**Metal gear digital micro servo, 9 g class**

**Who needs it**
- We supply actuators to a large maker of robot and model aircraft kits. It reopens the price every year and compares us with cheap servos.
- Its users strip plastic gears. They want metal gears and like to see them, so the case must be translucent blue.

**Volume and cost**
- 100,000 a year.
- Works cost: USD 3.50 or less, with lead and plug.

**Performance at 6 V**
- Travel: 270 degrees.
- Speed without load: 60 degrees in 0.07 s.
- Stall torque: 0.177 N m, drawing no more than 5.9 W.
- Holds 0.6 kg for long on a 10 mm horn.
- Survives stall with the load on that horn (17.7 N sideways at the output), and a 50 N thumb push when the horn is fitted.

**Size and mass**
- Mass: 9 g without the lead's wire.
- Fitted from the front: at most 18 mm behind the mounting panel, 16 mm in front of it and 36 mm along it.

**What it must fit**
- Panel opening 23.5 x 13 mm, entered from the front or from behind, with two M2 screws 28.4 mm apart on its long centre line.
- Horns with the 20-tooth, 4.8 mm vee spline and an M2.5 screw.
- Supply 4.8 to 6 V. Command pulses of 500 to 2,500 microseconds, 50 times a second.
- Lead of at least 130 mm with the three-pole, 2.54 mm radio-control plug.

**Environment**
- Indoors and fair weather, in normal room humidity. No water rating.

**Our shop**
- Small gears and small plastic mouldings, put together by hand.
- The finest gear cutter is module 0.3.
- Polycarbonate can't be moulded here in walls under 1 mm.

## Design

Heights are measured from the base along the shafts, and X from the middle of the body toward the motor.

**1. The ratio has a narrow window**

Sixty degrees in 0.07 s is 143 rpm. A brushed motor of 10 x 8 x 12 mm is cheap and fits the case. It runs at 37,000 rpm on 6 V and gives about 1.27 mN m at stall behind its bridge.
- Speed allows at most 37,000 / 143 = 259:1.
- With 60 % efficiency over the train, torque needs at least 177 / (1.27 x 0.6) = 232:1.

I choose 249:1.

**2. Four meshes on two shaft lines**

- Three meshes need about 6.3:1 each. An 8-tooth pinion then drives 50 teeth, which at module 0.3 is a 15 mm wheel in a body that must pass a 13 mm opening.
- Four meshes on separate shafts in a row put 5.8 + 3 x 6.25 = 24.6 mm between the end axes alone, more than the opening's length.
- So the gears climb back and forth between the output axis and one centre pin, 6.25 mm apart. The motor stands 5.8 mm beyond the pin.

The meshes are 8:31, 8:34, 9:33 and 8:33. Ten-tooth pinions would need wheels of about 40 teeth, 12 mm at the pitch circle, with no room for walls. Pinions this small are shifted by +0.5 against undercut. The wheels' shifts bring all three upper meshes to the same 6.25 mm.

**3. Tooth load sets the faces and the metals**

At stall the output gear's teeth carry 177 / 4.95 = 36 N. By Lewis that is about 36 / (2.8 x 0.3 x 0.35) = 120 MPa at the root, under half the yield strength of 7075 or half-hard brass. The faces grow with the torque: 1, 1.1, 1.4 and 2.8 mm.
- The pinions are brass C360, which turns and hobs well and runs on steel.
- Wheels A to C are aluminium 7075. Their 220 mm³ weigh 0.62 g, against 1.9 g in brass.
- The output gear is aluminium 7075 too. Its 201 mm³ weigh 0.56 g, against 1.7 g in brass. Brass could be cold-headed without heat treatment and would cost less, but the mass decides.
- Each wheel is pressed on its pinion, 0.04 mm tight. A one-piece gear would need room for the hob to run out, and two of the three gaps between stages are only 0.3 mm.

**4. The output shaft has no ball bearing**

The price decides this. A 4.96 mm neck runs in a 5 mm bore moulded in the top cover, with 2.1 mm of straight length. The other support is the potentiometer's shaft in the deck.

The worst case for the neck is a horn pointing roughly away from the pin, where tooth force and horn load add up: (36 x 6.9 + 17.7 x 13.1) / 9.75 = 49 N. The teeth's separating force brings it to about 50 N, or 50 / (5 x 2.1) = 4.8 MPa, which is modest for nylon.

With the horn toward the pin, the lower support takes about 17 N. That bends the 1.5 mm shaft at its flat by 17 x 6 = 100 N mm, or 400 MPa at a section modulus of 0.25 mm³. The shaft is therefore hardened.

**5. A hard pin between two blind seats**

The last pinion loads the 1.2 mm centre pin with 38 N near its upper end: 38 x 6.8 x 1.8 / 8.6 = 54 N mm, about 320 MPa. A horn blocked at full speed adds the rotor's inertia, so the pin is hardened and ground. It is pressed into the deck and enters a socket in the top cover.

**6. Sensing at the output itself**

A potentiometer with a 300 degree track covers the 270 degrees of travel, and costs less than a magnet and a sensor chip. The output gear is pressed on its flat, 0.015 mm tight, so the sensor has no lost motion against the horn.

A thumb's push runs down this shaft to a flange, into the potentiometer's body and onto two latches. Their barbs bear on 2 x 3 x 0.35 = 2.1 mm², so 50 N gives 24 MPa. But each 3 x 0.6 mm arm is pulled 0.5 mm off its middle, which bends it to 25 x 0.5 / 0.18 = 70 MPa, above moist nylon's yield strength. The arms must become thicker or wider. The body may settle by 0.15 mm. Gear B has 0.25 mm above it, so it stays free once the arms hold.

**7. Three nylon mouldings**

Polycarbonate is clearer, but the walls are 0.67 mm beside the output gear and 0.77 mm beside the motor. Bringing both to 1 mm makes a straight-sided body 0.56 mm longer, and 23.56 mm no longer passes the opening. PA6, dyed translucent blue, is tough and fills these walls.

The body is 23 x 12.5 mm, split at heights 5.5 and 16.
- **Top cover:** holds the upper bearings and the mounting ears.
- **Middle case:** its deck holds motor, potentiometer and pin.
- **Bottom cover:** holds the board.

All three suit straight-pull moulds. The top cover's two pegs have at most 0.02 mm of play in the deck's holes, so upper and lower bearings line up. Two 1 x 19 mm screws in opposite corners clamp the stack and bite 4 mm into the top cover.

**8. Lead and wires without extra pieces**

The three cores lie in a notch of the bottom cover. A tongue of the middle case closes it and squeezes them by 0.2 mm. The 12 x 10.2 mm board lies above the cores. Its five inner wires are 18 to 20 mm long, so it can be soldered beside the case and the wires fold as the cover closes.

**Making**
- Case parts: injection moulded. The core pins of the bores are ground to size after the first shots, and the bores are used as moulded.
- Output gear: aluminium 7075-T6, turned from bar with its hollow, then splined, tapped, broached and hobbed.
- Pinions: turned and drilled from bar, then hobbed. The bores of A, B and C are also sized.
- Wheels: turned and reamed from bar, then hobbed.
- Board: etched and populated in panels. Label: die-cut film.
- Bought: motor, potentiometer, centre pin, screws, plug, lead and inner wires.

**Assembly and service**
1. Press the wheels on their pinions, and the motor pinion flush with its shaft's tip.
2. Press the pin into the deck. Snap in the potentiometer and push in the motor from below.
3. Stack gears A, B and C. Set the potentiometer to neutral and press on the output gear, with an anvil under the shaft. Grease the teeth.
4. Lower the top cover over spline and pin.
5. Solder the board, press it into the bottom cover, close, and drive the two screws.
6. Test, then stick on the label, which bridges the lower seam.

For service, taking out the two screws frees the top cover. To reach motor or board, the label must come off too.

**Check against the brief**
- Travel 270 degrees: met, within a 300 degree track. There is no hard stop; the controller sets the limits.
- Speed: to be tested. It needs 143 x 249 = 35,600 rpm, which leaves only 1.27 x 1,400 / 37,000 = 0.05 mN m for friction at the motor. If friction takes more, the ratio must drop toward 232:1. On 4.8 V even a frictionless train takes 0.084 s.
- Stall torque: to be tested. 1.27 x 249 x 0.6 = 190 mN m, 7 % over the target.
- Power: to be tested. 6 V x 0.98 A = 5.9 W, without margin, so the controller must cap the current there.
- 0.6 kg held for long: to be tested for heat. It takes 0.059 N m, a third of stall. The controller cuts the current of a blocked motor.
- 17.7 N sideways and 50 N push: to be tested; stresses as worked out above. The push is hardest on the latch arms, which must be strengthened first. It also loads the aluminium where the output gear sits on the step of the shaft's flat: 50 / 0.19 = 260 MPa, about half its yield strength.
- Mass 9 g: missed, at about 9.2 g with plug. With a brass output gear it would be 10.3 g; aluminium saves about 1.1 g, which is still not quite enough. Before release the case parts must lose the remaining 9.2 - 9 = 0.2 g; where is still to be worked out. The model still has the case parts before this saving.
- Room: met, with 16 of 18 mm behind the panel, 14.5 of 16 mm in front and 32.7 of 36 mm along it.
- Opening: met, 23 x 12.6 mm with the label, in 23.5 x 13 mm. From the front, the lead goes through first, with the servo tilted. Screw holes (2.1 mm, 28.4 mm apart) and M2.5 horn screw: met. The 20-tooth spline is drawn 4.85 mm across, not 4.8 mm, so its diameter has to be proved in the horns.
- Supply and command pulses: to be tested with the finished board.
- Lead and plug: met, about 150 mm for the 130 mm asked.
- Translucent blue: met, though less clear than polycarbonate.
- Room humidity: to be tested. Nylon swells and moves the shafts apart. I estimate 0.5 degree of play at the horn as moulded and about 1 degree later.
- Cost: not costed. Whether it keeps to USD 3.50 at 100,000 a year must be worked out from quotes and shop times before release. Plain bearings, the potentiometer, the brushed motor, straight-pull moulds and only two screws serve it. The output gear, turned from bar, works against it.

Still open: the neck's 0.04 mm of play is less than ordinary moulding scatter, so some covers may run tight. The bore's scatter must be measured, and the neck turned down to suit.

design.py (build123d, millimetres) builds the pieces and their assembly, and ends with product, the parts list, where each made piece names the folder of its shop programs. Its other words: bodies: what moves as one, the first standing still; joins: how the copies of a body hold; joints: a tree, each at 0 in the pose drawn; couples: gears, screws, belts and cables; cables: drawn only; order: each copy with the way it comes from, and how far; show: about six seconds of the product at work; stands: false if it is held, hung or bolted down; mounted: what a wall, door or bench holds; yearly: how many are made in a year; spec: the ratings, loads, sizes and flows of such a product; drives: what moves each axis; tools: tool points with their payload. Part 1 of 2:

FILE: design.py
"""Digital micro servo of the 9 g class: four metal spur meshes in a three-part clear blue case."""
import math

from build123d import *


# Case. X runs from its middle toward the motor, Y toward the label, and heights Z from the outside of the bottom cover.
LENGTH, WIDTH, CORNER_R = 23, 12.5, 0.5
WALL, DECK_T, RIB, DRAFT, INSIDE_R = 0.8, 1, 0.7, 0.5, 0.25
LEAD_IN, BORE_CHAMFER, EDGE_BREAK = 0.3, 0.15, 0.1
SEAM_Z, DECK_Z, SHOULDER_Z, TURRET_Z = 5.5, 16, 22.5, 26.8
ROOM_L, ROOM_W = LENGTH - 2 * WALL, WIDTH - 2 * WALL
SEAM_PLAY, PEG_PLAY, PILOT_PLAY, STOP_GAP = 0.1, 0.12, 0.02, 0.15
CRUSH, CRUSH_R, CRUSH_PLAY = 0.05, 0.2, 0.05  # a crush rib's bite and radius, and the play beside it

# Shaft lines
OUTPUT_X, PIN_CENTRES, MOTOR_CENTRES = -5.45, 6.25, 5.8
PIN_X = OUTPUT_X + PIN_CENTRES
MOTOR_X = PIN_X + MOTOR_CENTRES
WAIST_X = (OUTPUT_X + PIN_X) / 2

# Case screws in two opposite corners, pegs in the other two
POST_INSET, POST_R, PEG_POST_R, POST_BLEND = 1.3, 1.3, 0.8, 0.35
POST_X, POST_Y = LENGTH / 2 - POST_INSET, WIDTH / 2 - POST_INSET
SCREW_CORNERS = [(-POST_X, POST_Y), (POST_X, -POST_Y)]
PEG_CORNERS = [(POST_X, POST_Y), (-POST_X, -POST_Y)]
SCREW_D, SCREW_LENGTH, SCREW_PITCH, SCREW_THREAD = 1, 19, 0.3, 4.5
SCREW_HEAD_D, SCREW_HEAD_H, SCREW_CROSS, SCREW_CROSS_W, SCREW_CROSS_DEPTH = 1.9, 0.7, 1.2, 0.3, 0.5
SCREW_HOLE_D, SCREW_PILOT_D, SCREW_PILOT_DEPTH = 1.25, 0.8, 4.6
RECESS, RECESS_DEPTH = 2.4, 1
PEG_H = 0.9

# Top cover
EAR_SPAN, EAR_T, EAR_R, EAR_RIM, EAR_SKIN = 32.7, 2.5, 0.3, 1, 1
EAR_HOLE_D, EAR_HOLE_PITCH, EAR_SLOT, EAR_BOSS_D = 2.1, 28.4, 1.2, 3.9
EJECTOR_D, EJECTOR_X, EJECTOR_Y, EJECTOR_DEPTH = 2, 13.2, 3.7, 0.05
TURRET_D, TURRET_BORE, LOBE_D, LOBE_BORE, EDGE_R = 12.2, 10.65, 6, 4.2, 0.2
WHEEL_ROOM_D = 10.65
JOURNAL_D, JOURNAL_BOSS_D, SOCKET_BOSS_D, ROOF_RIB_H = 5, 7.4, 2.8, 1.2
DIMPLE_X, DIMPLE_D, DIMPLE_PIP_D, DIMPLE_DEPTH = 7.7, 1.8, 0.8, 0.15
CEILING_STEP_X, CEILING_STEP, CEILING_RIM = 4.8, 0.05, 0.4
DOWEL_D, DOWEL_Y, DOWEL_H = 0.9, -5.3, 0.7
WAIST_RIB_W, WAIST_RIB_Y = 1.6, 4.4

# Middle case
WINDOW_L, WINDOW_Y, LEDGE_Y, LEDGE_Z = 4.5, 3.7, 4.15, 15.2
DECK_RIB_X, DECK_RIB_L, DECK_RIB_H = 5.9, 2, 0.6
PIN_BOSS_D, THRUST_PAD_D, THRUST_PAD_H = 2.8, 2.4, 0.1
MOTOR_MOUTH_PLAY, MOTOR_GRIP, MOTOR_RIB_Y, POT_GRIP = 0.11, 2.9, 2, 2.2
MOTOR_SEAT_D, MOTOR_SEAT_H, DECK_PRESS = 5.6, 0.2, 0.03
PARTITION_GAP = 4
NOTCH_W = 4.5

# Lead: three cores of 28 AWG, squeezed between the floor of the notch and the tongue
CORE_D, CORE_PITCH, WIRE_D, LEAD_SQUEEZE = 1.25, 1.3, 0.6, 0.2
LEAD_Z = WALL + CORE_D / 2
TONGUE_Z = WALL + CORE_D - LEAD_SQUEEZE

# Control board, on four ribs of the bottom cover and between four crush ribs
BOARD_L, BOARD_W, BOARD_T, BOARD_CORNER = 12, 10.2, 0.8, 1.8
BOARD_X, BOARD_Z = -3.8, WALL + CORE_D
BOARD_RIB_XS, BOARD_RIB_Y = (OUTPUT_X - 1, 0.5), 4.6  # ribs and fingers touch only its bare rim
STOP_RIB_X, STOP_RIB_Y, STOP_RIB_Z = 2.75, 4.4, 3.9
MOTOR_REST_L, MOTOR_REST_OFFSET = 4, 2.9

# Motor: flat-sided can of the M10 size
MOTOR_D, MOTOR_FLATS, MOTOR_L, MOTOR_CAP_L = 10, 8, 12, 1.8
MOTOR_SHAFT_D, MOTOR_BUSH_D, MOTOR_BUSH_H, MOTOR_CAP_RIM, MOTOR_CAP_KEY = 1, 3.6, 0.8, 0.6, 1.1
MOTOR_BOSS_H, MOTOR_SHAFT_PLAY, MOTOR_CAN_T = 0.6, 0.02, 0.5
KNURL_RIDGES, KNURL_D, KNURL_ROOT_D, KNURL_L = 12, 1.06, 0.92, 1.6
ARMATURE_D, ARMATURE_L, ARMATURE_SETBACK, AIR_GAP, COMMUTATOR_D = 6.4, 6.5, 1.3, 0.2, 2
MOTOR_TAB_Y, MOTOR_TAB_W, MOTOR_TAB_L, TAB_T = 3.5, 1.2, 1.5, 0.2
MOTOR_Z = DECK_Z - DECK_T - MOTOR_SEAT_H

# Potentiometer, latched under the deck
POT_D, POT_FLATS, POT_H, POT_Z, POT_SEAT_D, POT_SEAT_W = 9.2, 7.8, 4.4, 14.4, 4.5, 1
POT_SHAFT_D, POT_FLAT, POT_COLLAR_D, POT_SHAFT_Z = 1.5, 0.5, 2, 23.9
POT_BUSH_D, POT_HEAD_D, POT_HEAD_H, POT_SHAFT_PLAY = 3, 3, 0.4, 0.02
WIPER_D, WIPER_T = 6.4, 1.2
LATCH_W, LATCH_T, LATCH_BARB, LATCH_HEAD, LATCH_ROOT, LATCH_PLAY = 3, 0.6, 0.35, 0.65, 0.8, 0.15
POT_TAB_Y, POT_TAB_PITCH, POT_TAB_W, POT_TAB_L = 3.1, 2, 0.9, 1.5

# The board's pads, from its middle. The five inner wires go through holes, clear of all ribs and steps
LEAD_PAD_X, WIRE_PAD_Y, WIRE_HOLE_D, WIRE_BEND = -4, 3.9, 0.6, 3.2 * WIRE_D
POT_PADS = [(OUTPUT_X + k * POT_TAB_PITCH - BOARD_X, WIRE_PAD_Y) for k in (-1, 0, 1)]
MOTOR_PADS = [(2.6, -WIRE_PAD_Y), (1.7, WIRE_PAD_Y)]
MOTOR_WIRE_Y, MOTOR_WIRE_Z, POT_WIRE_Y = 3.8, 1.3, -2

# Gear train, 249:1. Each gear: teeth, profile shift.
MODULE = 0.3
MOTOR_PINION, WHEEL_A = (8, 0.5), (31, -0.7)
PINION_A, WHEEL_B = (8, 0.5), (34, -0.7)
PINION_B, WHEEL_C = (9, 0.5), (33, -0.7)
PINION_C, OUTPUT_WHEEL = (8, 0.5), (33, -0.15)
PRESSURE_ANGLE, BACKLASH, PINION_TOPPING, ROOT_ROUND = 20, 0.015, 0.1, 0.5
WHEEL_A_Z, WHEEL_B_Z, WHEEL_C_Z, OUTPUT_Z = 16.3, 17.6, 19.8, 21.5
FACE_A, FACE_B, FACE_C, FACE_OUTPUT = 1, 1.1, 1.4, 2.8
WHEEL_BORE, STUB_PRESS, STUB_PROUD, STUB_RELIEF = 2.5, 0.04, 0.15, 0.03
END_PLAY, RUNNING_PLAY = 0.05, 0.02
HUB_GAP = LATCH_PLAY + 2 * END_PLAY  # over gear B, which stays free when the potentiometer settles on its latches
PINION_A_Z, PINION_B_Z, PINION_C_Z = (z - STUB_PROUD for z in (WHEEL_A_Z, WHEEL_B_Z, WHEEL_C_Z))
PINION_A_TOP, PINION_B_TOP, PINION_C_TOP = PINION_C_Z - END_PLAY, OUTPUT_Z - HUB_GAP, 24.5
MOTOR_PINION_Z, MOTOR_PINION_L = 15.8, 2.1
PIN_D, PIN_L, PIN_Z = 1.2, 12, 14
SOCKET_Z, SOCKET_END_Z = PINION_C_TOP + END_PLAY, PIN_Z + PIN_L + END_PLAY
JOURNAL_Z = OUTPUT_Z + FACE_OUTPUT + 2 * END_PLAY
PIN_BORE, POT_SHAFT_BORE = PIN_D + RUNNING_PLAY, POT_SHAFT_D + RUNNING_PLAY

# Output shaft: the 20-tooth, 4.8 mm vee spline of 9 g servos' horns, with an M2.5 horn screw
NECK_D, NECK_Z, GROOVE_D, SPLINE_Z, TIP_Z = 4.96, 27, 4.1, 27.7, 30.5
SPLINE_TEETH, SPLINE_D, SPLINE_ROOT_D, SPLINE_POINT_D, SPLINE_CHAMFER = 20, 4.85, 4.3, 4.95, 0.35
HORN_SCREW_D, HORN_SCREW_PITCH, HORN_TAP_DRILL, HORN_SINK_D = 2.5, 0.45, 2.05, 3.1
HORN_THREAD_DEPTH, HORN_DRILL_DEPTH, DRILL_POINT = 4.5, 6.2, 118
HUB_D, RIM_BORE, HOLLOW_DEPTH, HOLLOW_R = 2.8, 7.6, 2.1, 0.3  # the gear is hollowed from below on the lathe
KEY_SEAT_D, KEY_SEAT_DEPTH = 1.55, 0.45  # a round mouth, whose floor stands on the step of the shaft's flat
KEY_PLAY, KEY_PRESS = 0.01, 0.015  # the D is tight only across its flat, where the thin hub springs

LABEL_L, LABEL_W, LABEL_R, LABEL_T, LABEL_Z = 20.6, 10.6, 1.3, 0.1, 10

# Plug: the three-pole radio-control (JR) socket housing for 0.64 mm square pins at 2.54 mm
PLUG_L, PLUG_W, PLUG_T, PLUG_KEY, PLUG_PITCH = 14, 7.9, 2.6, 0.6, 2.54
PLUG_MOUTH, PLUG_WINDOW_X, PLUG_WINDOW_L = 1, 6.5, 4
CONTACT_L, CONTACT_W, CONTACT_NOSE, HEADER_PIN = 10, 1.6, 0.8, 0.64

STANDING = (Align.CENTER, Align.CENTER, Align.MIN)
HANGING = (Align.CENTER, Align.CENTER, Align.MAX)
SLOPE = math.tan(math.radians(DRAFT))


def level(z):
    return Plane.XY.offset(z)


def tip_diameter(gear):
    """Pinions' tips are a little under size, which leaves a land on their teeth."""
    teeth, shift = gear
    return MODULE * (teeth + 2 + 2 * shift - 2 * PINION_TOPPING * (shift > 0))


def toothed_outline(gear):
    """Involute teeth with fully rounded roots, the first one on +X."""
    teeth, shift = gear
    alpha = math.radians(PRESSURE_ANGLE)
    pitch_r = MODULE * teeth / 2
    base_r, root_r, tip_r = pitch_r * math.cos(alpha), pitch_r + MODULE * (shift - 1.25), tip_diameter(gear) / 2
    thickness = MODULE * (math.pi / 2 + 2 * shift * math.tan(alpha)) - BACKLASH
    foot_r = max(base_r, root_r + ROOT_ROUND * MODULE)
    flank = [foot_r + (tip_r - foot_r) * f for f in (0, 0.1, 0.35, 0.65, 1)]

    def point(tooth, side, r):
        roll = math.acos(min(base_r / r, 1))
        half = thickness / (2 * pitch_r) + (math.tan(alpha) - alpha) - (math.tan(roll) - roll)
        angle = 2 * math.pi * tooth / teeth + side * half
        return r * math.cos(angle), r * math.sin(angle)

    with BuildSketch() as outline:
        with BuildLine():
            for k in range(teeth):
                Spline([point(k, -1, r) for r in flank])
                ThreePointArc([point(k, side, tip_r) for side in (-1, 0, 1)])
                Spline([point(k, 1, r) for r in flank])
                ThreePointArc(point(k, 1, foot_r), point(k + 0.5, 0, root_r), point(k + 1, -1, foot_r))
        make_face()
    return outline.sketch


def spline_outline():
    """Straight vee flanks, drawn on to their points; the turned diameter leaves a land on each tooth."""
    pitch = 360 / SPLINE_TEETH
    with BuildSketch() as outline:
        Polygon([Vector(size / 2, 0).rotate(Axis.Z, k * pitch / 2) for k, size in enumerate((SPLINE_ROOT_D, SPLINE_POINT_D) * SPLINE_TEETH)], align=None)
    return outline.sketch


def motor_outline(grow=0):
    with BuildSketch() as outline:
        Circle(MOTOR_D / 2 + grow)
        Rectangle(MOTOR_FLATS + 2 * grow, 2 * MOTOR_D, mode=Mode.INTERSECT)
    return outline.sketch


def keyed_outline():
    """The output gear's bore for the potentiometer's shaft."""
    with BuildSketch() as outline:
        Circle((POT_SHAFT_D + KEY_PLAY) / 2)
        with Locations((POT_FLAT - KEY_PLAY / 2 - KEY_PRESS, 0)):
            Rectangle(POT_SHAFT_D, 2 * POT_SHAFT_D, align=(Align.MIN, Align.CENTER), mode=Mode.SUBTRACT)
    return outline.sketch


def drafted(outline, height, end_radius=0):
    """A prism from an outline, up or down, whose sides lean in by the mould's draft."""
    base, way = outline.faces()[0], Vector(0, 0, math.copysign(1, height))
    with BuildPart() as prism:
        extrude(base, abs(height), dir=way)
        draft(prism.faces().filter_by(Plane.XY, reverse=True), Plane(base.center(), z_dir=way), DRAFT)
        if end_radius:
            fillet(prism.edges().group_by(Axis((0, 0, 0), way))[-1], end_radius)
    return prism.part


def plan(length, width, radius, z=0):
    with BuildSketch(level(z)) as outline:
        RectangleRounded(length, width, radius)
    return outline.sketch


def lead_in(d, z, way, size=BORE_CHAMFER):
    """The cone that eases the mouth of a hole at height z; the hole runs up from there (1) or down (-1)."""
    with BuildPart() as cone:
        with Locations(Plane((0, 0, z), z_dir=(0, 0, way))):
            Cone(d / 2 + size, d / 2, size, align=STANDING)
    return cone.part


def crush_rib(length):
    """Hangs from z = 0, with a taper that leads the part in from below."""
    taper = 2 * LEAD_IN
    with BuildPart() as rib:
        Cylinder(CRUSH_R, length - taper, align=HANGING)
        with Locations((0, 0, taper - length)):
            Cone(CRUSH_R / 4, CRUSH_R, taper, align=HANGING)
    return rib.part


def waist_ribs():
    with BuildSketch() as ribs:
        with Locations((WAIST_X, 0)):
            Rectangle(WAIST_RIB_W, WIDTH)
            Rectangle(WAIST_RIB_W, 2 * WAIST_RIB_Y, mode=Mode.SUBTRACT)
    return ribs.sketch


def ring_dimple():
    with BuildSketch() as ring:
        Circle(DIMPLE_D / 2)
        Circle(DIMPLE_PIP_D / 2, mode=Mode.SUBTRACT)
    return ring.sketch


def make_top_cover():
    """Stands on its rim at z = 0. Bearing bore, pin socket and the two pegs that locate them lie in one half of the mould."""
    shoulder, top = SHOULDER_Z - DECK_Z, TURRET_Z - DECK_Z
    ceiling, roof = shoulder - WALL, top - WALL
    journal, socket = JOURNAL_Z - DECK_Z, SOCKET_Z - DECK_Z
    ear_holes = [(side * EAR_HOLE_PITCH / 2, 0) for side in (1, -1)]
    with BuildPart() as cover:
        # Turret and lobe, flush with the end wall; then the gear housing and its ears
        for x, d, seam in ((OUTPUT_X, TURRET_D, 0), (PIN_X, LOBE_D, 180)):
            with Locations((x, 0, shoulder)):
                Cone(d / 2, d / 2 - SLOPE * (top - shoulder), top - shoulder, align=STANDING, rotation=(0, 0, seam))
        fillet(cover.edges().group_by(Axis.Z)[-1], EDGE_R)
        add(drafted(plan(LENGTH, WIDTH, CORNER_R), top), mode=Mode.INTERSECT)
        add(drafted(plan(LENGTH, WIDTH, CORNER_R), shoulder))
        add(drafted(plan(EAR_SPAN, WIDTH, EAR_R), EAR_T))

        # Room for the gears, with two screw posts and two slimmer ones over the pegs; end wall and ribs are relieved round the wheels
        with BuildSketch(mode=Mode.PRIVATE) as room:
            RectangleRounded(ROOM_L, ROOM_W, CORNER_R)
            with Locations(SCREW_CORNERS):
                Circle(POST_R, mode=Mode.SUBTRACT)
            with Locations(PEG_CORNERS):
                Circle(PEG_POST_R, mode=Mode.SUBTRACT)
            add(waist_ribs(), mode=Mode.SUBTRACT)
        add(drafted(room.sketch, ceiling, INSIDE_R), mode=Mode.SUBTRACT)
        with Locations((PIN_X, 0)):
            Cone(WHEEL_ROOM_D / 2, WHEEL_ROOM_D / 2 - SLOPE * ceiling, ceiling, align=STANDING, mode=Mode.SUBTRACT)

        # The turret's bore runs down to the rim without a step, past the output gear and wheel B
        for x, d, foot in ((OUTPUT_X, TURRET_BORE, 0), (PIN_X, LOBE_BORE, ceiling)):
            with Locations((x, 0, foot)):
                Cone(d / 2 + SLOPE * (ceiling - foot), d / 2 - SLOPE * (roof - ceiling), roof - foot, align=STANDING, mode=Mode.SUBTRACT)
        with BuildSketch(level(ceiling)):
            with Locations((CEILING_STEP_X, 0)):
                Rectangle(POST_X - POST_R - CEILING_RIM - CEILING_STEP_X, ROOM_W - 2 * CEILING_RIM, align=(Align.MIN, Align.CENTER))
        extrude(amount=CEILING_STEP, mode=Mode.SUBTRACT)

        # Bearing boss and pin socket under the roof, each tied to the wall by ribs
        with Locations((OUTPUT_X, 0, roof)):
            Cylinder(JOURNAL_BOSS_D / 2, roof - journal, align=HANGING)
        with Locations((PIN_X, 0, roof)):
            Cylinder(SOCKET_BOSS_D / 2, roof - socket, align=HANGING)
        with BuildSketch(level(roof)):
            for x, bore in ((OUTPUT_X, TURRET_BORE), (PIN_X, LOBE_BORE)):
                with Locations((x, 0)):
                    Rectangle(bore + RIB, RIB)
                    Rectangle(RIB, bore + RIB)
        extrude(amount=-ROOF_RIB_H)
        with Locations((OUTPUT_X, 0)):
            Cylinder(JOURNAL_D / 2, top, align=STANDING, mode=Mode.SUBTRACT)
            add(lead_in(JOURNAL_D, journal, 1, LEAD_IN), mode=Mode.SUBTRACT)
        with Locations((PIN_X, 0)):
            Cylinder(PIN_D / 2, SOCKET_END_Z - DECK_Z, align=STANDING, mode=Mode.SUBTRACT)
            add(lead_in(PIN_D, socket, 1), mode=Mode.SUBTRACT)

        # The ears are cored from below, round a boss and a slotted hole for an M2 screw
        with BuildSketch():
            Rectangle(EAR_SPAN - 2 * EAR_RIM, WIDTH - 2 * EAR_RIM)
            Rectangle(LENGTH, WIDTH, mode=Mode.SUBTRACT)
            with Locations(ear_holes):
                Circle(EAR_BOSS_D / 2, mode=Mode.SUBTRACT)
            with PolarLocations((EAR_HOLE_PITCH + EAR_SPAN) / 4, 2):
                Rectangle((EAR_SPAN - EAR_HOLE_PITCH) / 2, EAR_SLOT + 2 * EAR_RIM, mode=Mode.SUBTRACT)
        extrude(amount=EAR_T - EAR_SKIN, mode=Mode.SUBTRACT)
        with BuildSketch():
            with Locations(ear_holes):
                Circle(EAR_HOLE_D / 2)
            with PolarLocations(EAR_SPAN / 2, 2):
                Rectangle(EAR_SPAN - EAR_HOLE_PITCH, EAR_SLOT)
        extrude(amount=EAR_T, mode=Mode.SUBTRACT)
        with BuildSketch(level(EAR_T - EAR_SKIN)):
            with GridLocations(2 * EJECTOR_X, 2 * EJECTOR_Y, 2, 2):
                Circle(EJECTOR_D / 2)
        extrude(amount=EJECTOR_DEPTH, mode=Mode.SUBTRACT)

        # Ring dimple in the shoulder, and pilot holes for the case screws
        extrude(Pos(DIMPLE_X, 0, shoulder) * ring_dimple(), -DIMPLE_DEPTH, mode=Mode.SUBTRACT)
        with Locations(SCREW_CORNERS):
            Cylinder(SCREW_PILOT_D / 2, SCREW_PILOT_DEPTH, align=STANDING, mode=Mode.SUBTRACT)
            add(lead_in(SCREW_PILOT_D, 0, 1), mode=Mode.SUBTRACT)

        # Two pegs in the deck's spare corner holes set the bearings over the deck's; the dowel keeps the cover from going on the wrong way round
        with Locations(PEG_CORNERS):
            Cylinder((SCREW_HOLE_D - PILOT_PLAY) / 2, PEG_H, align=HANGING)
        chamfer(cover.edges().group_by(Axis.Z)[0], LEAD_IN)
        with Locations((WAIST_X, DOWEL_Y)):
            Cylinder((DOWEL_D - PEG_PLAY) / 2, DOWEL_H, align=HANGING)
        chamfer(cover.edges(Select.LAST).group_by(Axis.Z)[0], EDGE_BREAK)
    return cover.part


def make_middle_case():
    """Stands on its lower rim at z = 0, deck up."""
    height = DECK_Z - SEAM_Z
    under = height - DECK_T
    pot_top, ledge, pin_foot = POT_Z - SEAM_Z, LEDGE_Z - SEAM_Z, PIN_Z - SEAM_Z
    partition_x = MOTOR_X - MOTOR_FLATS / 2 - MOTOR_MOUTH_PLAY - RIB
    slot_l, slot_end = LATCH_W + 2 * SEAM_PLAY, ROOM_W / 2 - SLOPE * under
    cheek_x, cheek_y, cheek_h = (slot_l + RIB) / 2, POT_FLATS / 2 + CRUSH_PLAY, under - pot_top + POT_GRIP
    rib_offset = CRUSH_R - CRUSH
    sides = (1, -1)
    with BuildPart() as case:
        add(drafted(plan(LENGTH, WIDTH, CORNER_R), height))

        # A room for the potentiometer and one for the motor, each between two corner posts and two ribs
        for start, end in ((-ROOM_L / 2, partition_x), (partition_x + RIB, ROOM_L / 2)):
            with BuildSketch(mode=Mode.PRIVATE) as room:
                with Locations(((start + end) / 2, 0)):
                    Rectangle(end - start, ROOM_W)
                with Locations(SCREW_CORNERS + PEG_CORNERS):
                    Circle(POST_R, mode=Mode.SUBTRACT)
                fillet(room.vertices(), POST_BLEND)
                add(waist_ribs(), mode=Mode.SUBTRACT)
            add(drafted(room.sketch, under, INSIDE_R), mode=Mode.SUBTRACT)
        with Locations([(MOTOR_X, side * (ROOM_W + MOTOR_D) / 4) for side in sides]):
            Box(RIB, (ROOM_W - MOTOR_D) / 2, under, align=STANDING)

        # The partition stops short of the rim, which leaves room for the slack of the motor's wires
        with Locations((partition_x + RIB / 2, 0)):
            Box(2 * RIB, MOTOR_D, PARTITION_GAP, align=STANDING, mode=Mode.SUBTRACT)

        # Motor pocket: the bush pilots in a seat under the deck, and six crush ribs in its last, straight stretch grip the can
        with Locations((MOTOR_X, 0)):
            add(drafted(motor_outline(MOTOR_MOUTH_PLAY), under - MOTOR_GRIP), mode=Mode.SUBTRACT)
        extrude(Pos(MOTOR_X, 0) * motor_outline(CRUSH_PLAY), under, mode=Mode.SUBTRACT)
        with Locations((MOTOR_X, 0, under - MOTOR_SEAT_H)):
            Cylinder(MOTOR_SEAT_D / 2, MOTOR_SEAT_H, align=STANDING)
            Cylinder((MOTOR_BUSH_D + PILOT_PLAY) / 2, height, align=STANDING, mode=Mode.SUBTRACT)
            add(lead_in(MOTOR_BUSH_D + PILOT_PLAY, 0, 1), mode=Mode.SUBTRACT)
        with Locations((MOTOR_X, 0, under)):
            with GridLocations(MOTOR_FLATS + 2 * rib_offset, 2 * MOTOR_RIB_Y, 2, 2):
                add(crush_rib(MOTOR_GRIP))
            with GridLocations(0, MOTOR_D + 2 * rib_offset, 1, 2):
                add(crush_rib(MOTOR_GRIP))

        # Seat of the potentiometer, tight on its bush, on ribs that stiffen the deck; four cheeks with crush ribs keep its flats from turning
        with BuildSketch(level(under)):
            with Locations((OUTPUT_X, 0)):
                Circle(POT_SEAT_D / 2)
                Rectangle(POT_SEAT_W, 2 * LEDGE_Y)
                Rectangle(TURRET_D - 2 * WALL + RIB, POT_SEAT_W)
                with GridLocations(0, 2 * LEDGE_Y - POT_SEAT_W, 1, 2):
                    Rectangle(slot_l + 2 * RIB, POT_SEAT_W)
        extrude(amount=pot_top - under)
        with Locations((OUTPUT_X, 0, under)):
            with GridLocations(2 * cheek_x, cheek_y + ROOM_W / 2, 2, 2):
                Box(RIB, ROOM_W / 2 - cheek_y, cheek_h, align=HANGING)
            with GridLocations(2 * cheek_x, POT_FLATS + 2 * rib_offset, 2, 2):
                add(crush_rib(cheek_h))
        with Locations((OUTPUT_X, 0)):
            Cylinder((POT_BUSH_D - DECK_PRESS) / 2, height, align=STANDING, mode=Mode.SUBTRACT)
            add(lead_in(POT_BUSH_D - DECK_PRESS, pot_top, 1), mode=Mode.SUBTRACT)

        # A slot for each latch, and a window above the ledge that it hooks on
        for length, inner, floor in ((slot_l, LEDGE_Y, pot_top), (WINDOW_L, WINDOW_Y, ledge)):
            with Locations([(OUTPUT_X, side * (inner + slot_end) / 2, floor) for side in sides]):
                Box(length, slot_end - inner, height - floor, align=STANDING, mode=Mode.SUBTRACT)

        # Gear B rests on this ring, which is open toward wheel A; it also backs up the potentiometer's latches under a hard push on the spline
        with BuildSketch(level(height)):
            with Locations((OUTPUT_X, 0)):
                Circle(POT_BUSH_D / 2 + RIB)
                Circle((POT_BUSH_D - DECK_PRESS) / 2, mode=Mode.SUBTRACT)
            with Locations((PIN_X, 0)):
                Circle(tip_diameter(WHEEL_A) / 2 + LEAD_IN, mode=Mode.SUBTRACT)
        extrude(amount=WHEEL_B_Z - END_PLAY - DECK_Z)

        # Blind, tight seat of the centre pin, with a thrust pad for gear A
        with Locations((PIN_X, 0, under)):
            Cylinder(PIN_BOSS_D / 2, under - pin_foot + RIB, align=HANGING)
        with Locations((PIN_X, 0, height)):
            Cylinder(THRUST_PAD_D / 2, THRUST_PAD_H, align=STANDING)
        with Locations((PIN_X, 0, pin_foot)):
            Cylinder((PIN_D - DECK_PRESS) / 2, height, align=STANDING, mode=Mode.SUBTRACT)
        with Locations((PIN_X, 0)):
            add(lead_in(PIN_D - DECK_PRESS, height + THRUST_PAD_H, -1), mode=Mode.SUBTRACT)

        # Two ribs and a dowel hole lead the top cover onto its pegs
        with Locations([(DECK_RIB_X, side * (ROOM_W / 2 - SEAM_PLAY - RIB / 2), height) for side in sides]):
            Box(DECK_RIB_L, RIB, DECK_RIB_H, align=STANDING)
        chamfer(case.edges(Select.LAST).group_by(Axis.Z)[-1], EDGE_BREAK)
        with Locations((WAIST_X, DOWEL_Y, height)):
            Cylinder(DOWEL_D / 2, DOWEL_H + LEAD_IN, align=HANGING, mode=Mode.SUBTRACT)

        # The tongue closes the lead's notch; two fingers pilot the bottom cover and keep the board on its ribs
        with BuildSketch(mode=Mode.PRIVATE) as tongue:
            with Locations((-(LENGTH - WALL) / 2, 0)):
                Rectangle(WALL, NOTCH_W - 2 * SEAM_PLAY)
        add(drafted(tongue.sketch, TONGUE_Z - SEAM_Z))
        finger_t = ROOM_W / 2 - SEAM_PLAY - BOARD_RIB_Y
        with Locations([(WAIST_X, side * (BOARD_RIB_Y + finger_t / 2)) for side in sides]):
            Box(WAIST_RIB_W, finger_t, SEAM_Z - BOARD_Z - BOARD_T - STOP_GAP, align=HANGING)

        # Corner holes, cored from both ends
        with Locations([Plane((x, y, z), z_dir=(0, 0, way)) for x, y in SCREW_CORNERS + PEG_CORNERS for z, way in ((0, 1), (height, -1))]):
            Cone(SCREW_HOLE_D / 2, SCREW_HOLE_D / 2 - SLOPE * height / 2, height / 2, align=STANDING, mode=Mode.SUBTRACT)
    return case.part


def lead_notch():
    with BuildSketch(level(SEAM_Z)) as notch:
        with Locations((-LENGTH / 2, 0)):
            Rectangle(3 * WALL, NOTCH_W)
    return drafted(notch.sketch, WALL - SEAM_Z)


def make_bottom_cover():
    """Stands on its outside at z = 0, open side up."""
    sides = (1, -1)
    with BuildPart() as cover:
        add(drafted(plan(LENGTH, WIDTH, CORNER_R, SEAM_Z), -SEAM_Z, EDGE_R))
        with BuildSketch(level(SEAM_Z), mode=Mode.PRIVATE) as room:
            Rectangle(ROOM_L, ROOM_W)
            for corners, radius in ((SCREW_CORNERS, POST_R), (PEG_CORNERS, PEG_POST_R)):
                with Locations(corners):
                    Circle(radius, mode=Mode.SUBTRACT)
            fillet(room.vertices(), POST_BLEND)
        add(drafted(room.sketch, WALL - SEAM_Z, INSIDE_R), mode=Mode.SUBTRACT)
        extrude(Pos(MOTOR_X, 0, SEAM_Z) * motor_outline(MOTOR_MOUTH_PLAY), MOTOR_Z - MOTOR_L - STOP_GAP - SEAM_Z, mode=Mode.SUBTRACT)

        # Corner recesses for the screw heads; the floor steps up round them
        corners = [(math.copysign(LENGTH / 2, x), math.copysign(WIDTH / 2, y)) for x, y in SCREW_CORNERS]
        with BuildSketch(level(WALL)):
            with Locations(corners):
                RectangleRounded(2 * (RECESS + RIB), 2 * (RECESS + RIB), WALL)
            Rectangle(ROOM_L, ROOM_W, mode=Mode.INTERSECT)
        extrude(amount=RECESS_DEPTH)
        with BuildSketch():
            with Locations(corners):
                RectangleRounded(2 * RECESS, 2 * RECESS, CORNER_R)
        extrude(amount=RECESS_DEPTH, mode=Mode.SUBTRACT)
        with Locations([(x, y, RECESS_DEPTH) for x, y in SCREW_CORNERS]):
            depth = SEAM_Z - RECESS_DEPTH
            Cone(SCREW_HOLE_D / 2 - SLOPE * depth, SCREW_HOLE_D / 2, depth, align=STANDING, mode=Mode.SUBTRACT)

        # Notch for the lead, and a ring dimple in the middle of the base
        add(lead_notch(), mode=Mode.SUBTRACT)
        extrude(ring_dimple(), DIMPLE_DEPTH, mode=Mode.SUBTRACT)

        # Ribs under the board, beside it and at its end, and two that back up the motor's end cap
        with Locations([(x, side * (BOARD_RIB_Y + ROOM_W / 2) / 2, WALL) for x in BOARD_RIB_XS for side in sides]):
            Box(RIB, ROOM_W / 2 - BOARD_RIB_Y, BOARD_Z - WALL, align=STANDING)
        with BuildSketch(*[Plane.YZ.offset(x) for x in BOARD_RIB_XS]):
            grip, top = BOARD_W / 2 - CRUSH, BOARD_Z + BOARD_T
            Polygon((grip, BOARD_Z), (ROOM_W / 2, BOARD_Z), (ROOM_W / 2, top + 2 * LEAD_IN), (grip, top), align=None)
            mirror(about=Plane.YZ)
        extrude(amount=CRUSH_R, both=True)
        with Locations([(STOP_RIB_X, side * (STOP_RIB_Y + ROOM_W / 2) / 2, WALL) for side in sides]):
            Box(RIB, ROOM_W / 2 - STOP_RIB_Y, STOP_RIB_Z - WALL, align=STANDING)
        with Locations([(MOTOR_X + side * MOTOR_REST_OFFSET, 0, WALL) for side in sides]):
            Box(RIB, MOTOR_REST_L, MOTOR_Z - MOTOR_L - END_PLAY - WALL, align=STANDING)

        # Pegs for the two spare corner holes of the middle case
        with Locations([(x, y, SEAM_Z) for x, y in PEG_CORNERS]):
            Cylinder((SCREW_HOLE_D - PEG_PLAY) / 2, PEG_H, align=STANDING)
        chamfer(cover.edges().group_by(Axis.Z)[-1], 2 * EDGE_BREAK)
    return cover.part


def wheel(gear, face):
    """The pinion enters from above."""
    with BuildPart() as disc:
        extrude(toothed_outline(gear), face)
        Cylinder(WHEEL_BORE / 2, face, align=STANDING, mode=Mode.SUBTRACT)
        add(lead_in(WHEEL_BORE, face, -1), mode=Mode.SUBTRACT)
    return disc.part


def make_wheel_a():
    return wheel(WHEEL_A, FACE_A)


def make_wheel_b():
    return wheel(WHEEL_B, FACE_B)


def make_wheel_c():
    return wheel(WHEEL_C, FACE_C)


def pinion(gear, length, bore, stub_l):
    """The teeth run its whole length, and on the stub their tips are turned down to a press fit.

    The stub's bore is drilled wider by as much as it closes when the wheel is pressed on.
    """
    tip_r, stub_r, relief_r = tip_diameter(gear) / 2, (WHEEL_BORE + STUB_PRESS) / 2, (bore + STUB_RELIEF) / 2
    with BuildPart() as body:
        with BuildSketch(Plane.XZ):
            Polygon((relief_r, 0), (stub_r - EDGE_BREAK, 0), (stub_r, STUB_PROUD), (stub_r, stub_l), (tip_r + 1, stub_l),
                    (tip_r + 1, length), (bore / 2, length), (bore / 2, stub_l), (relief_r, stub_l), align=None)
        revolve(axis=Axis.Z)
        extrude(toothed_outline(gear), length, mode=Mode.INTERSECT)
        add(lead_in(2 * relief_r, 0, 1), mode=Mode.SUBTRACT)
    return body.part


PINION_A_SIZES = (PINION_A, PINION_A_TOP - PINION_A_Z, PIN_BORE, STUB_PROUD + FACE_A)
PINION_B_SIZES = (PINION_B, PINION_B_TOP - PINION_B_Z, POT_SHAFT_BORE, STUB_PROUD + FACE_B)
PINION_C_SIZES = (PINION_C, PINION_C_TOP - PINION_C_Z, PIN_BORE, STUB_PROUD + FACE_C)


def make_pinion_a():
    return pinion(*PINION_A_SIZES)


def make_pinion_b():
    return pinion(*PINION_B_SIZES)


def make_pinion_c():
    return pinion(*PINION_C_SIZES)


def make_motor_pinion():
    """It is pressed on until the flat ram meets the tip of the shaft."""
    with BuildPart() as gear:
        extrude(toothed_outline(MOTOR_PINION), MOTOR_PINION_L)
        Cylinder(MOTOR_SHAFT_D / 2, MOTOR_PINION_L, align=STANDING, mode=Mode.SUBTRACT)
        add(lead_in(MOTOR_SHAFT_D, 0, 1), mode=Mode.SUBTRACT)
    return gear.part


def make_output_gear():
    """Gear, neck and spline in one, standing on the gear's underside at z = 0."""
    neck, spline, tip = NECK_Z - OUTPUT_Z, SPLINE_Z - OUTPUT_Z, TIP_Z - OUTPUT_Z
    spline_r, groove_r = SPLINE_D / 2, GROOVE_D / 2
    with BuildPart() as gear:
        extrude(toothed_outline(OUTPUT_WHEEL), FACE_OUTPUT)

        # Neck, groove and spline
        with BuildSketch(Plane.XZ):
            Polygon((0, 0), (NECK_D / 2, 0), (NECK_D / 2, neck - EDGE_BREAK), (NECK_D / 2 - EDGE_BREAK, neck), (groove_r, neck),
                    (groove_r, spline), (spline_r - SPLINE_CHAMFER, spline), (spline_r, spline + SPLINE_CHAMFER),
                    (spline_r, tip - SPLINE_CHAMFER), (spline_r - SPLINE_CHAMFER, tip), (0, tip), align=None)
        revolve(axis=Axis.Z)
        with BuildSketch(level(spline)):
            Circle(SPLINE_D)
            add(spline_outline(), mode=Mode.SUBTRACT)
        extrude(amount=tip - spline, mode=Mode.SUBTRACT)

        # Hollow between hub and rim
        with BuildSketch(Plane.XZ) as hollow:
            with Locations((HUB_D / 2, 0)):
                Rectangle((RIM_BORE - HUB_D) / 2, HOLLOW_DEPTH, align=(Align.MIN, Align.MIN))
            fillet(hollow.vertices().group_by(Axis.Y)[-1], HOLLOW_R)
        revolve(axis=Axis.Z, mode=Mode.SUBTRACT)

        # Tapped hole for the horn screw, countersunk, and the keyed bore for the potentiometer
        point = HORN_TAP_DRILL / 2 / math.tan(math.radians(DRILL_POINT / 2))
        with BuildSketch(Plane.XZ):
            Polygon((0, tip), (0, tip - HORN_DRILL_DEPTH - point), (HORN_TAP_DRILL / 2, tip - HORN_DRILL_DEPTH),
                    (HORN_TAP_DRILL / 2, tip - HORN_THREAD_DEPTH), (HORN_SCREW_D / 2, tip - HORN_THREAD_DEPTH),
                    (HORN_SCREW_D / 2, tip - (HORN_SINK_D - HORN_SCREW_D) / 2), (HORN_SINK_D / 2, tip), align=None)
        revolve(axis=Axis.Z, mode=Mode.SUBTRACT)
        extrude(keyed_outline(), tip - HORN_DRILL_DEPTH, mode=Mode.SUBTRACT)
        Cylinder(KEY_SEAT_D / 2, KEY_SEAT_DEPTH, align=STANDING, mode=Mode.SUBTRACT)
        add(lead_in(KEY_SEAT_D, 0, 1, LEAD_IN), mode=Mode.SUBTRACT)
    return gear.part


def make_centre_pin():
    with BuildPart() as pin:
        Cylinder(PIN_D / 2, PIN_L, align=STANDING)
        chamfer(pin.edges().filter_by(GeomType.CIRCLE), PIN_D / 10)
    return pin.part


def make_case_screw():
    """The head bears on z = 0, and the shank points to -z."""
    with BuildPart() as screw:
        Cylinder(SCREW_HEAD_D / 2, SCREW_HEAD_H, align=STANDING)
        fillet(screw.edges().group_by(Axis.Z)[-1], SCREW_HEAD_H / 2)
        Cylinder(SCREW_D / 2, SCREW_LENGTH, align=HANGING)
        chamfer(screw.edges().group_by(Axis.Z)[0], SCREW_PITCH / 2)
        with BuildSketch(level(SCREW_HEAD_H)):
            Rectangle(SCREW_CROSS, SCREW_CROSS_W)
            Rectangle(SCREW_CROSS_W, SCREW_CROSS)
        extrude(amount=-SCREW_CROSS_DEPTH, mode=Mode.SUBTRACT)
    return screw.part


def motor_cap_blank():
    """A rim, a spigot that enters the can, and a key for the notch in each of its round sides."""
    with BuildPart() as blank:
        with BuildSketch(level(-MOTOR_L)):
            add(motor_outline(-MOTOR_CAN_T))
            Rectangle(MOTOR_CAP_KEY, 2 * MOTOR_D)
            Circle(MOTOR_D / 2, mode=Mode.INTERSECT)
        extrude(amount=MOTOR_CAP_L)
        extrude(level(-MOTOR_L) * motor_outline(), MOTOR_CAP_RIM)
    return blank.part


def make_motor_can():
    """The motor's parts share one origin: the middle of its front face."""
    with BuildPart() as can:
        extrude(motor_outline(), -MOTOR_L)
        fillet(can.edges().group_by(Axis.Z)[-1], LEAD_IN)
        add(motor_cap_blank(), mode=Mode.SUBTRACT)
        Cylinder((MOTOR_SHAFT_D + MOTOR_SHAFT_PLAY) / 2, MOTOR_L, align=HANGING, mode=Mode.SUBTRACT)
        with Locations((0, 0, -MOTOR_CAN_T)):
            Cylinder(ARMATURE_D / 2 + AIR_GAP, MOTOR_L, align=HANGING, mode=Mode.SUBTRACT)
    return can.part


def make_motor_bush():
    with BuildPart() as bush:
        Cylinder(MOTOR_BUSH_D / 2, MOTOR_BUSH_H, align=STANDING)
        chamfer(bush.edges().group_by(Axis.Z)[-1], EDGE_BREAK)
        Hole((MOTOR_SHAFT_D + MOTOR_SHAFT_PLAY) / 2)
    return bush.part


def make_motor_end_cap():
    with BuildPart() as cap:
        add(motor_cap_blank())
        with Locations((0, 0, -MOTOR_L)):
            Cylinder(MOTOR_BUSH_D / 2, MOTOR_BOSS_H, align=HANGING)
        chamfer(cap.edges().group_by(Axis.Z)[0], LEAD_IN)
        Cylinder((MOTOR_SHAFT_D + MOTOR_SHAFT_PLAY) / 2, MOTOR_L + MOTOR_BOSS_H, align=HANGING, mode=Mode.SUBTRACT)
    return cap.part


def make_motor_rotor():
    """A straight knurl behind the tip of the shaft bites into the pinion. The rear end is flush with the cap, for the anvil of the press."""
    tip = MOTOR_PINION_Z + MOTOR_PINION_L - MOTOR_Z
    with BuildPart() as rotor:
        with Locations((0, 0, tip)):
            Cylinder(MOTOR_SHAFT_D / 2, tip + MOTOR_L + MOTOR_BOSS_H, align=HANGING)
        chamfer(rotor.edges().filter_by(GeomType.CIRCLE), EDGE_BREAK)
        with Locations((0, 0, tip - EDGE_R)):
            Cylinder(KNURL_D / 2, KNURL_L, align=HANGING)
        with BuildSketch(level(tip)):
            with PolarLocations(KNURL_D / 2, KNURL_RIDGES):
                RegularPolygon((KNURL_D - KNURL_ROOT_D) / 2, 4)
        extrude(amount=-EDGE_R - KNURL_L, mode=Mode.SUBTRACT)
        with Locations((0, 0, -MOTOR_CAN_T - END_PLAY)):
            Cylinder(COMMUTATOR_D / 2, MOTOR_L - MOTOR_CAP_L - MOTOR_CAN_T - 2 * END_PLAY, align=HANGING)
        with Locations((0, 0, -ARMATURE_SETBACK)):
            Cylinder(ARMATURE_D / 2, ARMATURE_L, align=HANGING)
    return rotor.part


def solder_tab(width, length):
    with BuildPart() as tab:
        Box(TAB_T, width, length, align=HANGING)
        chamfer(tab.edges().filter_by(Axis.X).group_by(Axis.Z)[0], width / 4)
    return tab.part


def make_motor_terminal():
    return solder_tab(MOTOR_TAB_W, MOTOR_TAB_L)


def make_potentiometer_terminal():
    return solder_tab(POT_TAB_W, POT_TAB_L)


def make_potentiometer_body():
    """The potentiometer's parts share one origin: the middle of the face that seats under the deck."""
    hook, arm = LEDGE_Z + LATCH_PLAY - POT_Z, LEDGE_Y + END_PLAY
    with BuildPart() as body:
        Cylinder(POT_D / 2, POT_H, align=HANGING)
        Box(POT_D, POT_FLATS, 2 * POT_H, mode=Mode.INTERSECT)
        with BuildSketch(Plane.YZ):
            Polygon((0, -POT_H), (arm + LATCH_T, -POT_H), (arm + LATCH_T, hook + LATCH_HEAD), (arm + LATCH_T / 5, hook + LATCH_HEAD),
                    (LEDGE_Y - LATCH_BARB, hook), (arm, hook), (arm, LATCH_ROOT - POT_H), (0, LATCH_ROOT - POT_H), align=None)
            mirror(about=Plane.YZ)
        extrude(amount=LATCH_W / 2, both=True)
        Cylinder(POT_BUSH_D / 2, DECK_Z - POT_Z, align=STANDING)
        chamfer(body.edges().group_by(Axis.Z)[-1], EDGE_BREAK)
        Hole((POT_COLLAR_D + POT_SHAFT_PLAY) / 2)
        with Locations((0, 0, -POT_H / 2)):
            Cylinder(WIPER_D / 2 + AIR_GAP, WIPER_T + 2 * STOP_GAP, mode=Mode.SUBTRACT)
    return body.part


def make_potentiometer_shaft():
    """Gear B runs on it, and the output gear is pressed on its flat down to the step. A flange under the wiper passes a push on the spline into the body, so gear B stays free."""
    collar, key, tip = PINION_B_Z - LEAD_IN - POT_Z, OUTPUT_Z + KEY_SEAT_DEPTH - POT_Z, POT_SHAFT_Z - POT_Z
    with BuildPart() as shaft:
        with BuildSketch(Plane.XZ):
            foot = -POT_H - STOP_GAP
            Polygon((0, foot - POT_HEAD_H), (POT_HEAD_D / 2, foot - POT_HEAD_H), (POT_HEAD_D / 2, foot), (POT_COLLAR_D / 2, foot),
                    (POT_COLLAR_D / 2, collar), (POT_SHAFT_D / 2, collar), (POT_SHAFT_D / 2, tip), (0, tip), align=None)
        revolve(axis=Axis.Z)
        chamfer(shaft.edges().group_by(Axis.Z)[-1], LEAD_IN)
        with Locations((0, 0, -POT_H / 2)):
            Cylinder(WIPER_D / 2, WIPER_T)
            Cylinder(POT_HEAD_D / 2, WIPER_T / 2 + STOP_GAP, align=HANGING)
        with Locations((POT_FLAT, 0, key)):
            Box(POT_SHAFT_D, POT_SHAFT_D, tip - key, align=(Align.MIN, Align.CENTER, Align.MIN), mode=Mode.SUBTRACT)
    return shaft.part


def make_control_board():
    with BuildPart() as board:
        with BuildSketch() as outline:
            Rectangle(BOARD_L, BOARD_W)
            chamfer(outline.vertices().group_by(Axis.X)[0], BOARD_CORNER)
            with Locations(POT_PADS + MOTOR_PADS):
                Circle(WIRE_HOLE_D / 2, mode=Mode.SUBTRACT)
        extrude(amount=BOARD_T)
    return board.part


def make_label():
    with BuildPart() as label:
        extrude(plan(LABEL_L, LABEL_W, LABEL_R), LABEL_T)
    return label.part

def make_plug_housing():
    """The lead enters at x = 0, and the mouths are at the +X end. Two bevelled edges key it."""
    with BuildPart() as housing:
        Box(PLUG_L, PLUG_W, PLUG_T, align=(Align.MIN, Align.CENTER, Align.CENTER))
        chamfer(housing.edges().filter_by(Axis.X).group_by(Axis.Z)[0], PLUG_KEY)
        with GridLocations(0, PLUG_PITCH, 1, 3):
            Box(PLUG_L - CONTACT_NOSE, CONTACT_W, CONTACT_W, align=(Align.MIN, Align.CENTER, Align.CENTER), mode=Mode.SUBTRACT)
            Box(PLUG_L, PLUG_MOUTH, PLUG_MOUTH, align=(Align.MIN, Align.CENTER, Align.CENTER), mode=Mode.SUBTRACT)
            with Locations((PLUG_L - PLUG_WINDOW_X, 0)):
                Box(PLUG_WINDOW_L, CONTACT_W, PLUG_T, align=STANDING, mode=Mode.SUBTRACT)
    return housing.part


def make_plug_contact():
    """The crimp is at x = 0."""
    with BuildPart() as contact:
        Box(CONTACT_L, CONTACT_W, CONTACT_W, align=(Align.MIN, Align.CENTER, Align.CENTER))
        with Locations((CONTACT_L, 0)):
            Box(CONTACT_L / 2, HEADER_PIN, HEADER_PIN, align=(Align.MAX, Align.CENTER, Align.CENTER), mode=Mode.SUBTRACT)
    return contact.part


LYING = Pos(0, 0, WIDTH / 2) * Rot(90, 0, 0)
SHAFT_WAY = [0, -1, 0]
UNDERSIDE_WAY = [0, 1, 0]


def at(x, y, z, turn=0):
    return LYING * Pos(x, y, z) * Rot(0, 0, turn)


def spot(x, y, z):
    return [x, -z, y + WIDTH / 2]


def gap_toward(gear, angle):
    """The turn that puts a tooth gap at this angle, to take the wheel's tooth."""
    return angle + 180 / gear[0]


def ratio(driver, follower):
    return -driver[0] / follower[0]


# The lead's middle line on the bench: x, y, z, heading, and its twist from on edge (0) to flat (90).
# It is 150 mm long
LEAD_RUN = [(-LENGTH / 2, -LEAD_Z, WIDTH / 2, 180, 0), (-15.5, -0.5, WIDTH / 2, 162, 12), (-22, 0.5, 6.2, 180, 28), (-34, 0.5, 4.8, 180, 45),
            (-48, 0.5, 2, 180, 70), (-64, 0.5, 0.7, 180, 90), (-90, 0.5, 0.7, 180, 90), (-102, 12.5, 0.7, 90, 90), (-90, 24.5, 0.7, 0, 90),
            (-68, 22, 0.9, -10, 90)]
PLUG_HEADING, PLUG_FAN = LEAD_RUN[-1][3], 8
PLUG_PLACE = Pos(*LEAD_RUN[-1][:2], PLUG_T / 2) * Rot(0, 0, PLUG_HEADING) * Pos(PLUG_FAN, 0, 0)
CONTACT_PLACES = [PLUG_PLACE * Pos(PLUG_L - CONTACT_NOSE - CONTACT_L, k * PLUG_PITCH, 0) for k in (1, 0, -1)]


def lead_core(k, finish):
    """Core 1 is ground, 0 supply and -1 signal: from its pad under the board to its contact in the plug."""
    through = [["case", spot(BOARD_X + LEAD_PAD_X, k * CORE_PITCH, LEAD_Z), [-1, 0, 0]]]
    for x, y, z, heading, twist in LEAD_RUN:
        heading, twist = math.radians(heading), math.radians(twist)
        way = Vector(math.cos(heading), math.sin(heading), 0)
        across = Vector(-way.Y, way.X, 0) * math.sin(twist) + Vector(0, 0, math.cos(twist))
        through.append(["case", list(Vector(x, y, z) + across * k * CORE_PITCH), list(way)])
    mouth = PLUG_PLACE * Pos(0, k * PLUG_PITCH, 0)
    through += [["case", list(place.position), list(way)] for place in (mouth, CONTACT_PLACES[1 - k])]
    return {"d": CORE_D, "finish": finish, "through": through}


def inner_wire(finish, *points):
    """Each point: x, y, z in the case, and the way that the wire runs there."""
    return {"d": WIRE_D, "finish": finish, "through": [["case", spot(x, y, z), [u, -w, v]] for x, y, z, (u, v, w) in points]}


def motor_wire(side, pad, finish, lift=0):
    """About 19 mm: from its tab up past the end of the board, and across to the far side of it."""
    x, y, top = BOARD_X + pad[0], side * MOTOR_WIRE_Y, MOTOR_WIRE_Z + 2 * WIRE_BEND + lift
    rise_x = BOARD_X + BOARD_L / 2 + WIRE_D / 2 + STOP_GAP
    back, across = (-1, 0, 0), (0, -side, 0)
    return inner_wire(finish, (MOTOR_X - TAB_T / 2, y, MOTOR_WIRE_Z + WIRE_D / 2, back), (rise_x + WIRE_BEND, y, MOTOR_WIRE_Z, back),
                      (rise_x, y, MOTOR_WIRE_Z + WIRE_BEND, (0, 0, 1)), (rise_x - WIRE_BEND, y, top, back), (x, y - side * WIRE_BEND, top, across),
                      (x, pad[1] + side * WIRE_BEND, top, across), (x, pad[1], BOARD_Z + BOARD_T, (0, 0, -1)))


def potentiometer_wire(pad):
    """About 18 mm: from its tab across the case and back, in one fold."""
    x, top, low = BOARD_X + pad[0], POT_Z - POT_H - POT_TAB_L + WIRE_D / 2, BOARD_Z + BOARD_T + WIRE_BEND
    out, back, down = (0, -1, 0), (0, 1, 0), (0, 0, -1)
    return inner_wire("red plastic", (x, POT_TAB_Y - TAB_T / 2, top, out), (x, POT_WIRE_Y, top, out), (x, POT_WIRE_Y - (top - low) / 2, (top + low) / 2, down),
                      (x, POT_WIRE_Y, low, back), (x, pad[1] - WIRE_BEND, low, back), (x, pad[1], BOARD_Z + BOARD_T, down))


if __name__ == "__main__":
    screw, contact = make_case_screw(), make_plug_contact()
    motor_terminal, pot_terminal = make_motor_terminal(), make_potentiometer_terminal()
    motor, pot = at(MOTOR_X, 0, MOTOR_Z), at(OUTPUT_X, 0, POT_Z)
    label_place = at(0, WIDTH / 2 - SLOPE * (LABEL_Z - SEAM_Z), LABEL_Z) * Rot(DRAFT - 90, 0, 0)
    assembly = Compound(children=[
        at(0, 0, SEAM_Z) * make_middle_case(),  # Middle case-1
        at(0, 0, DECK_Z) * make_top_cover(),  # Top cover-1
        at(0, 0, 0) * make_bottom_cover(),  # Bottom cover-1
        *[at(x, y, RECESS_DEPTH) * Rot(180, 0, 0) * screw for x, y in SCREW_CORNERS],  # Case screw
        at(PIN_X, 0, PIN_Z) * make_centre_pin(),  # Centre pin-1
        motor * make_motor_can(),  # Motor can-1
        motor * make_motor_bush(),  # Motor bush-1
        motor * make_motor_end_cap(),  # Motor end cap-1
        motor * make_motor_rotor(),  # Motor rotor-1
        *[motor * Pos(0, side * MOTOR_TAB_Y, -MOTOR_L) * motor_terminal for side in (1, -1)],  # Motor terminal
        at(MOTOR_X, 0, MOTOR_PINION_Z, gap_toward(MOTOR_PINION, 180)) * make_motor_pinion(),  # Motor pinion-1
        at(PIN_X, 0, WHEEL_A_Z) * make_wheel_a(),  # Wheel A-1
        at(PIN_X, 0, PINION_A_Z, gap_toward(PINION_A, 180)) * make_pinion_a(),  # Pinion A-1
        at(OUTPUT_X, 0, WHEEL_B_Z) * make_wheel_b(),  # Wheel B-1
        at(OUTPUT_X, 0, PINION_B_Z, gap_toward(PINION_B, 0)) * make_pinion_b(),  # Pinion B-1
        at(PIN_X, 0, WHEEL_C_Z, 180) * make_wheel_c(),  # Wheel C-1
        at(PIN_X, 0, PINION_C_Z, gap_toward(PINION_C, 180)) * make_pinion_c(),  # Pinion C-1
        at(OUTPUT_X, 0, OUTPUT_Z) * make_output_gear(),  # Output gear-1
        pot * make_potentiometer_body(),  # Potentiometer body-1
        pot * make_potentiometer_shaft(),  # Potentiometer shaft-1
        *[pot * Pos(k * POT_TAB_PITCH, POT_TAB_Y, -POT_H) * Rot(0, 0, 90) * pot_terminal for k in (-1, 0, 1)],  # Potentiometer terminal
        at(BOARD_X, 0, BOARD_Z) * make_control_board(),  # Control board-1
        label_place * make_label(),  # Label-1
        PLUG_PLACE * make_plug_housing(),  # Plug housing-1
        *[place * contact for place in CONTACT_PLACES],  # Plug contact
    ])

# The case is tough nylon, dyed blue and translucent. Polycarbonate, usual in this class and clearer,
# is not moulded here under 1 mm, and gears, motor and screws leave 0.7 to 0.8
CASE = {"material": "PA6", "finish": "#0a0ae0 clear plastic"}
BRASS = {"material": "brass C360", "finish": "brass"}
ALLOY = {"material": "aluminium 7075-T6", "finish": "aluminium"}
MOTOR = "brushed DC motor M10, 10 x 8 x 12, knurled 1 mm shaft, 6 V, 37000 rpm, stall 1.3 mN m at 1 A"
POTENTIOMETER = "servo potentiometer 5 kohm linear, 300 degree track, no end stop, hardened 1.5 mm steel shaft with flat"
PIN = "hardened and ground steel pin 1.2 x 12, 58 HRC, diameter 0/-0.004, length 0/-0.2"
PLUG = "servo lead plug JR, 3-pole, 2.54 mm, 3 A"
MOTOR_PARTS = ["Motor can-1", "Motor bush-1", "Motor end cap-1", "Motor rotor-1", "Motor terminal-1", "Motor terminal-2"]
POT_PARTS = ["Potentiometer body-1", "Potentiometer shaft-1", "Potentiometer terminal-1", "Potentiometer terminal-2", "Potentiometer terminal-3"]
PLUG_PARTS = ["Plug housing-1", "Plug contact-1", "Plug contact-2", "Plug contact-3"]
TRAVEL = 270
STALL_TORQUE, SPEED = 0.177, 60 / 0.07  # N m and degrees a second, at 6 V
HORN_R, PAYLOAD, HORN_PUSH = 10, 0.6, 50  # mm, kg carried there for long, and N of a thumb that fits the horn
SPLINE_SPOT = spot(OUTPUT_X, 0, (SPLINE_Z + TIP_Z) / 2)

product = {
    "name": "Metal gear digital micro servo",
    "yearly": 100000,
    "pieces": {
        "Top cover": {"folder": "top_cover", **CASE},
        "Middle case": {"folder": "middle_case", **CASE},
        "Bottom cover": {"folder": "bottom_cover", **CASE},
        "Output gear": {"folder": "output_gear", **ALLOY},
        "Pinion A": {"folder": "pinion_a", **BRASS},
        "Pinion B": {"folder": "pinion_b", **BRASS},
        "Pinion C": {"folder": "pinion_c", **BRASS},
        "Motor pinion": {"folder": "motor_pinion", **BRASS},
        "Wheel A": {"folder": "wheel_a", **ALLOY},
        "Wheel B": {"folder": "wheel_b", **ALLOY},
        "Wheel C": {"folder": "wheel_c", **ALLOY},
        "Control board": {"folder": "control_board", "material": "FR4", "finish": "green plastic"},
        "Label": {"folder": "label", "material": "PET", "finish": "#383434 plastic"},
        "Centre pin": {"bought": PIN, "material": "bearing steel 100Cr6", "finish": "steel", "grams": 0.11},
        "Case screw": {"bought": "thread-forming pan head screw 1 x 19, cross recess PH000", "material": "steel", "finish": "nickel", "grams": 0.13,
                       "threads": [{"male": True, "d": SCREW_D, "pitch": -SCREW_PITCH, "from": [0, 0, SCREW_THREAD - SCREW_LENGTH], "to": [0, 0, -SCREW_LENGTH]}]},
        "Motor can": {"bought": MOTOR, "material": "steel", "finish": "zinc steel", "grams": 1.8},
        "Motor bush": {"bought": MOTOR, "material": "brass", "finish": "brass", "grams": 0.05},
        "Motor end cap": {"bought": MOTOR, "material": "PA6", "finish": "black plastic", "grams": 0.15},
        "Motor rotor": {"bought": MOTOR, "material": "steel", "finish": "steel", "grams": 1.1},
        "Motor terminal": {"bought": MOTOR, "material": "brass", "finish": "tin", "grams": 0.003},
        "Potentiometer body": {"bought": POTENTIOMETER, "material": "PA6", "finish": "dark grey plastic", "grams": 0.3},
        "Potentiometer shaft": {"bought": POTENTIOMETER, "material": "steel", "finish": "steel", "grams": 0.35},
        "Potentiometer terminal": {"bought": POTENTIOMETER, "material": "brass", "finish": "tin", "grams": 0.002},
        "Plug housing": {"bought": PLUG, "material": "PA6", "finish": "black plastic", "grams": 0.2},
        "Plug contact": {"bought": PLUG, "material": "brass", "finish": "gold", "grams": 0.04},
    },
    "bodies": {
        "case": ["Middle case-1"],
        "output": ["Output gear-1", "Potentiometer shaft-1"],
        "gear C": ["Wheel C-1", "Pinion C-1"],
        "gear B": ["Wheel B-1", "Pinion B-1"],
        "gear A": ["Wheel A-1", "Pinion A-1"],
        "rotor": ["Motor rotor-1", "Motor pinion-1"],
    },
    # Motor, potentiometer and board sit in crush ribs.
    "joins": [
        ["Centre pin-1", "Middle case-1", "press"],
        ["Output gear-1", "Potentiometer shaft-1", "press"],
        ["Control board-1", "Bottom cover-1", "press"],
        ["Motor can-1", "Middle case-1", "press"],
        ["Potentiometer body-1", "Middle case-1", "snap"],
        ["Motor pinion-1", "Motor rotor-1", "press"],
        *[[f"Wheel {k}-1", f"Pinion {k}-1", "press"] for k in "ABC"],
        ["Label-1", "Middle case-1", "glue"],
        ["Label-1", "Bottom cover-1", "glue"],
    ],
    "joints": [
        {"name": "output", "type": "hinge", "on": "case", "moves": "output", "at": spot(OUTPUT_X, 0, TURRET_Z - WALL), "axis": SHAFT_WAY, "range": [-TRAVEL / 2, TRAVEL / 2]},
        {"name": "gear C", "type": "hinge", "on": "case", "moves": "gear C", "at": spot(PIN_X, 0, WHEEL_C_Z + FACE_C), "axis": SHAFT_WAY},
        {"name": "gear B", "type": "hinge", "on": "case", "moves": "gear B", "at": spot(OUTPUT_X, 0, WHEEL_B_Z + FACE_B), "axis": SHAFT_WAY},
        {"name": "gear A", "type": "hinge", "on": "case", "moves": "gear A", "at": spot(PIN_X, 0, WHEEL_A_Z + FACE_A), "axis": SHAFT_WAY},
        {"name": "rotor", "type": "hinge", "on": "case", "moves": "rotor", "at": spot(MOTOR_X, 0, MOTOR_Z), "axis": SHAFT_WAY},
    ],
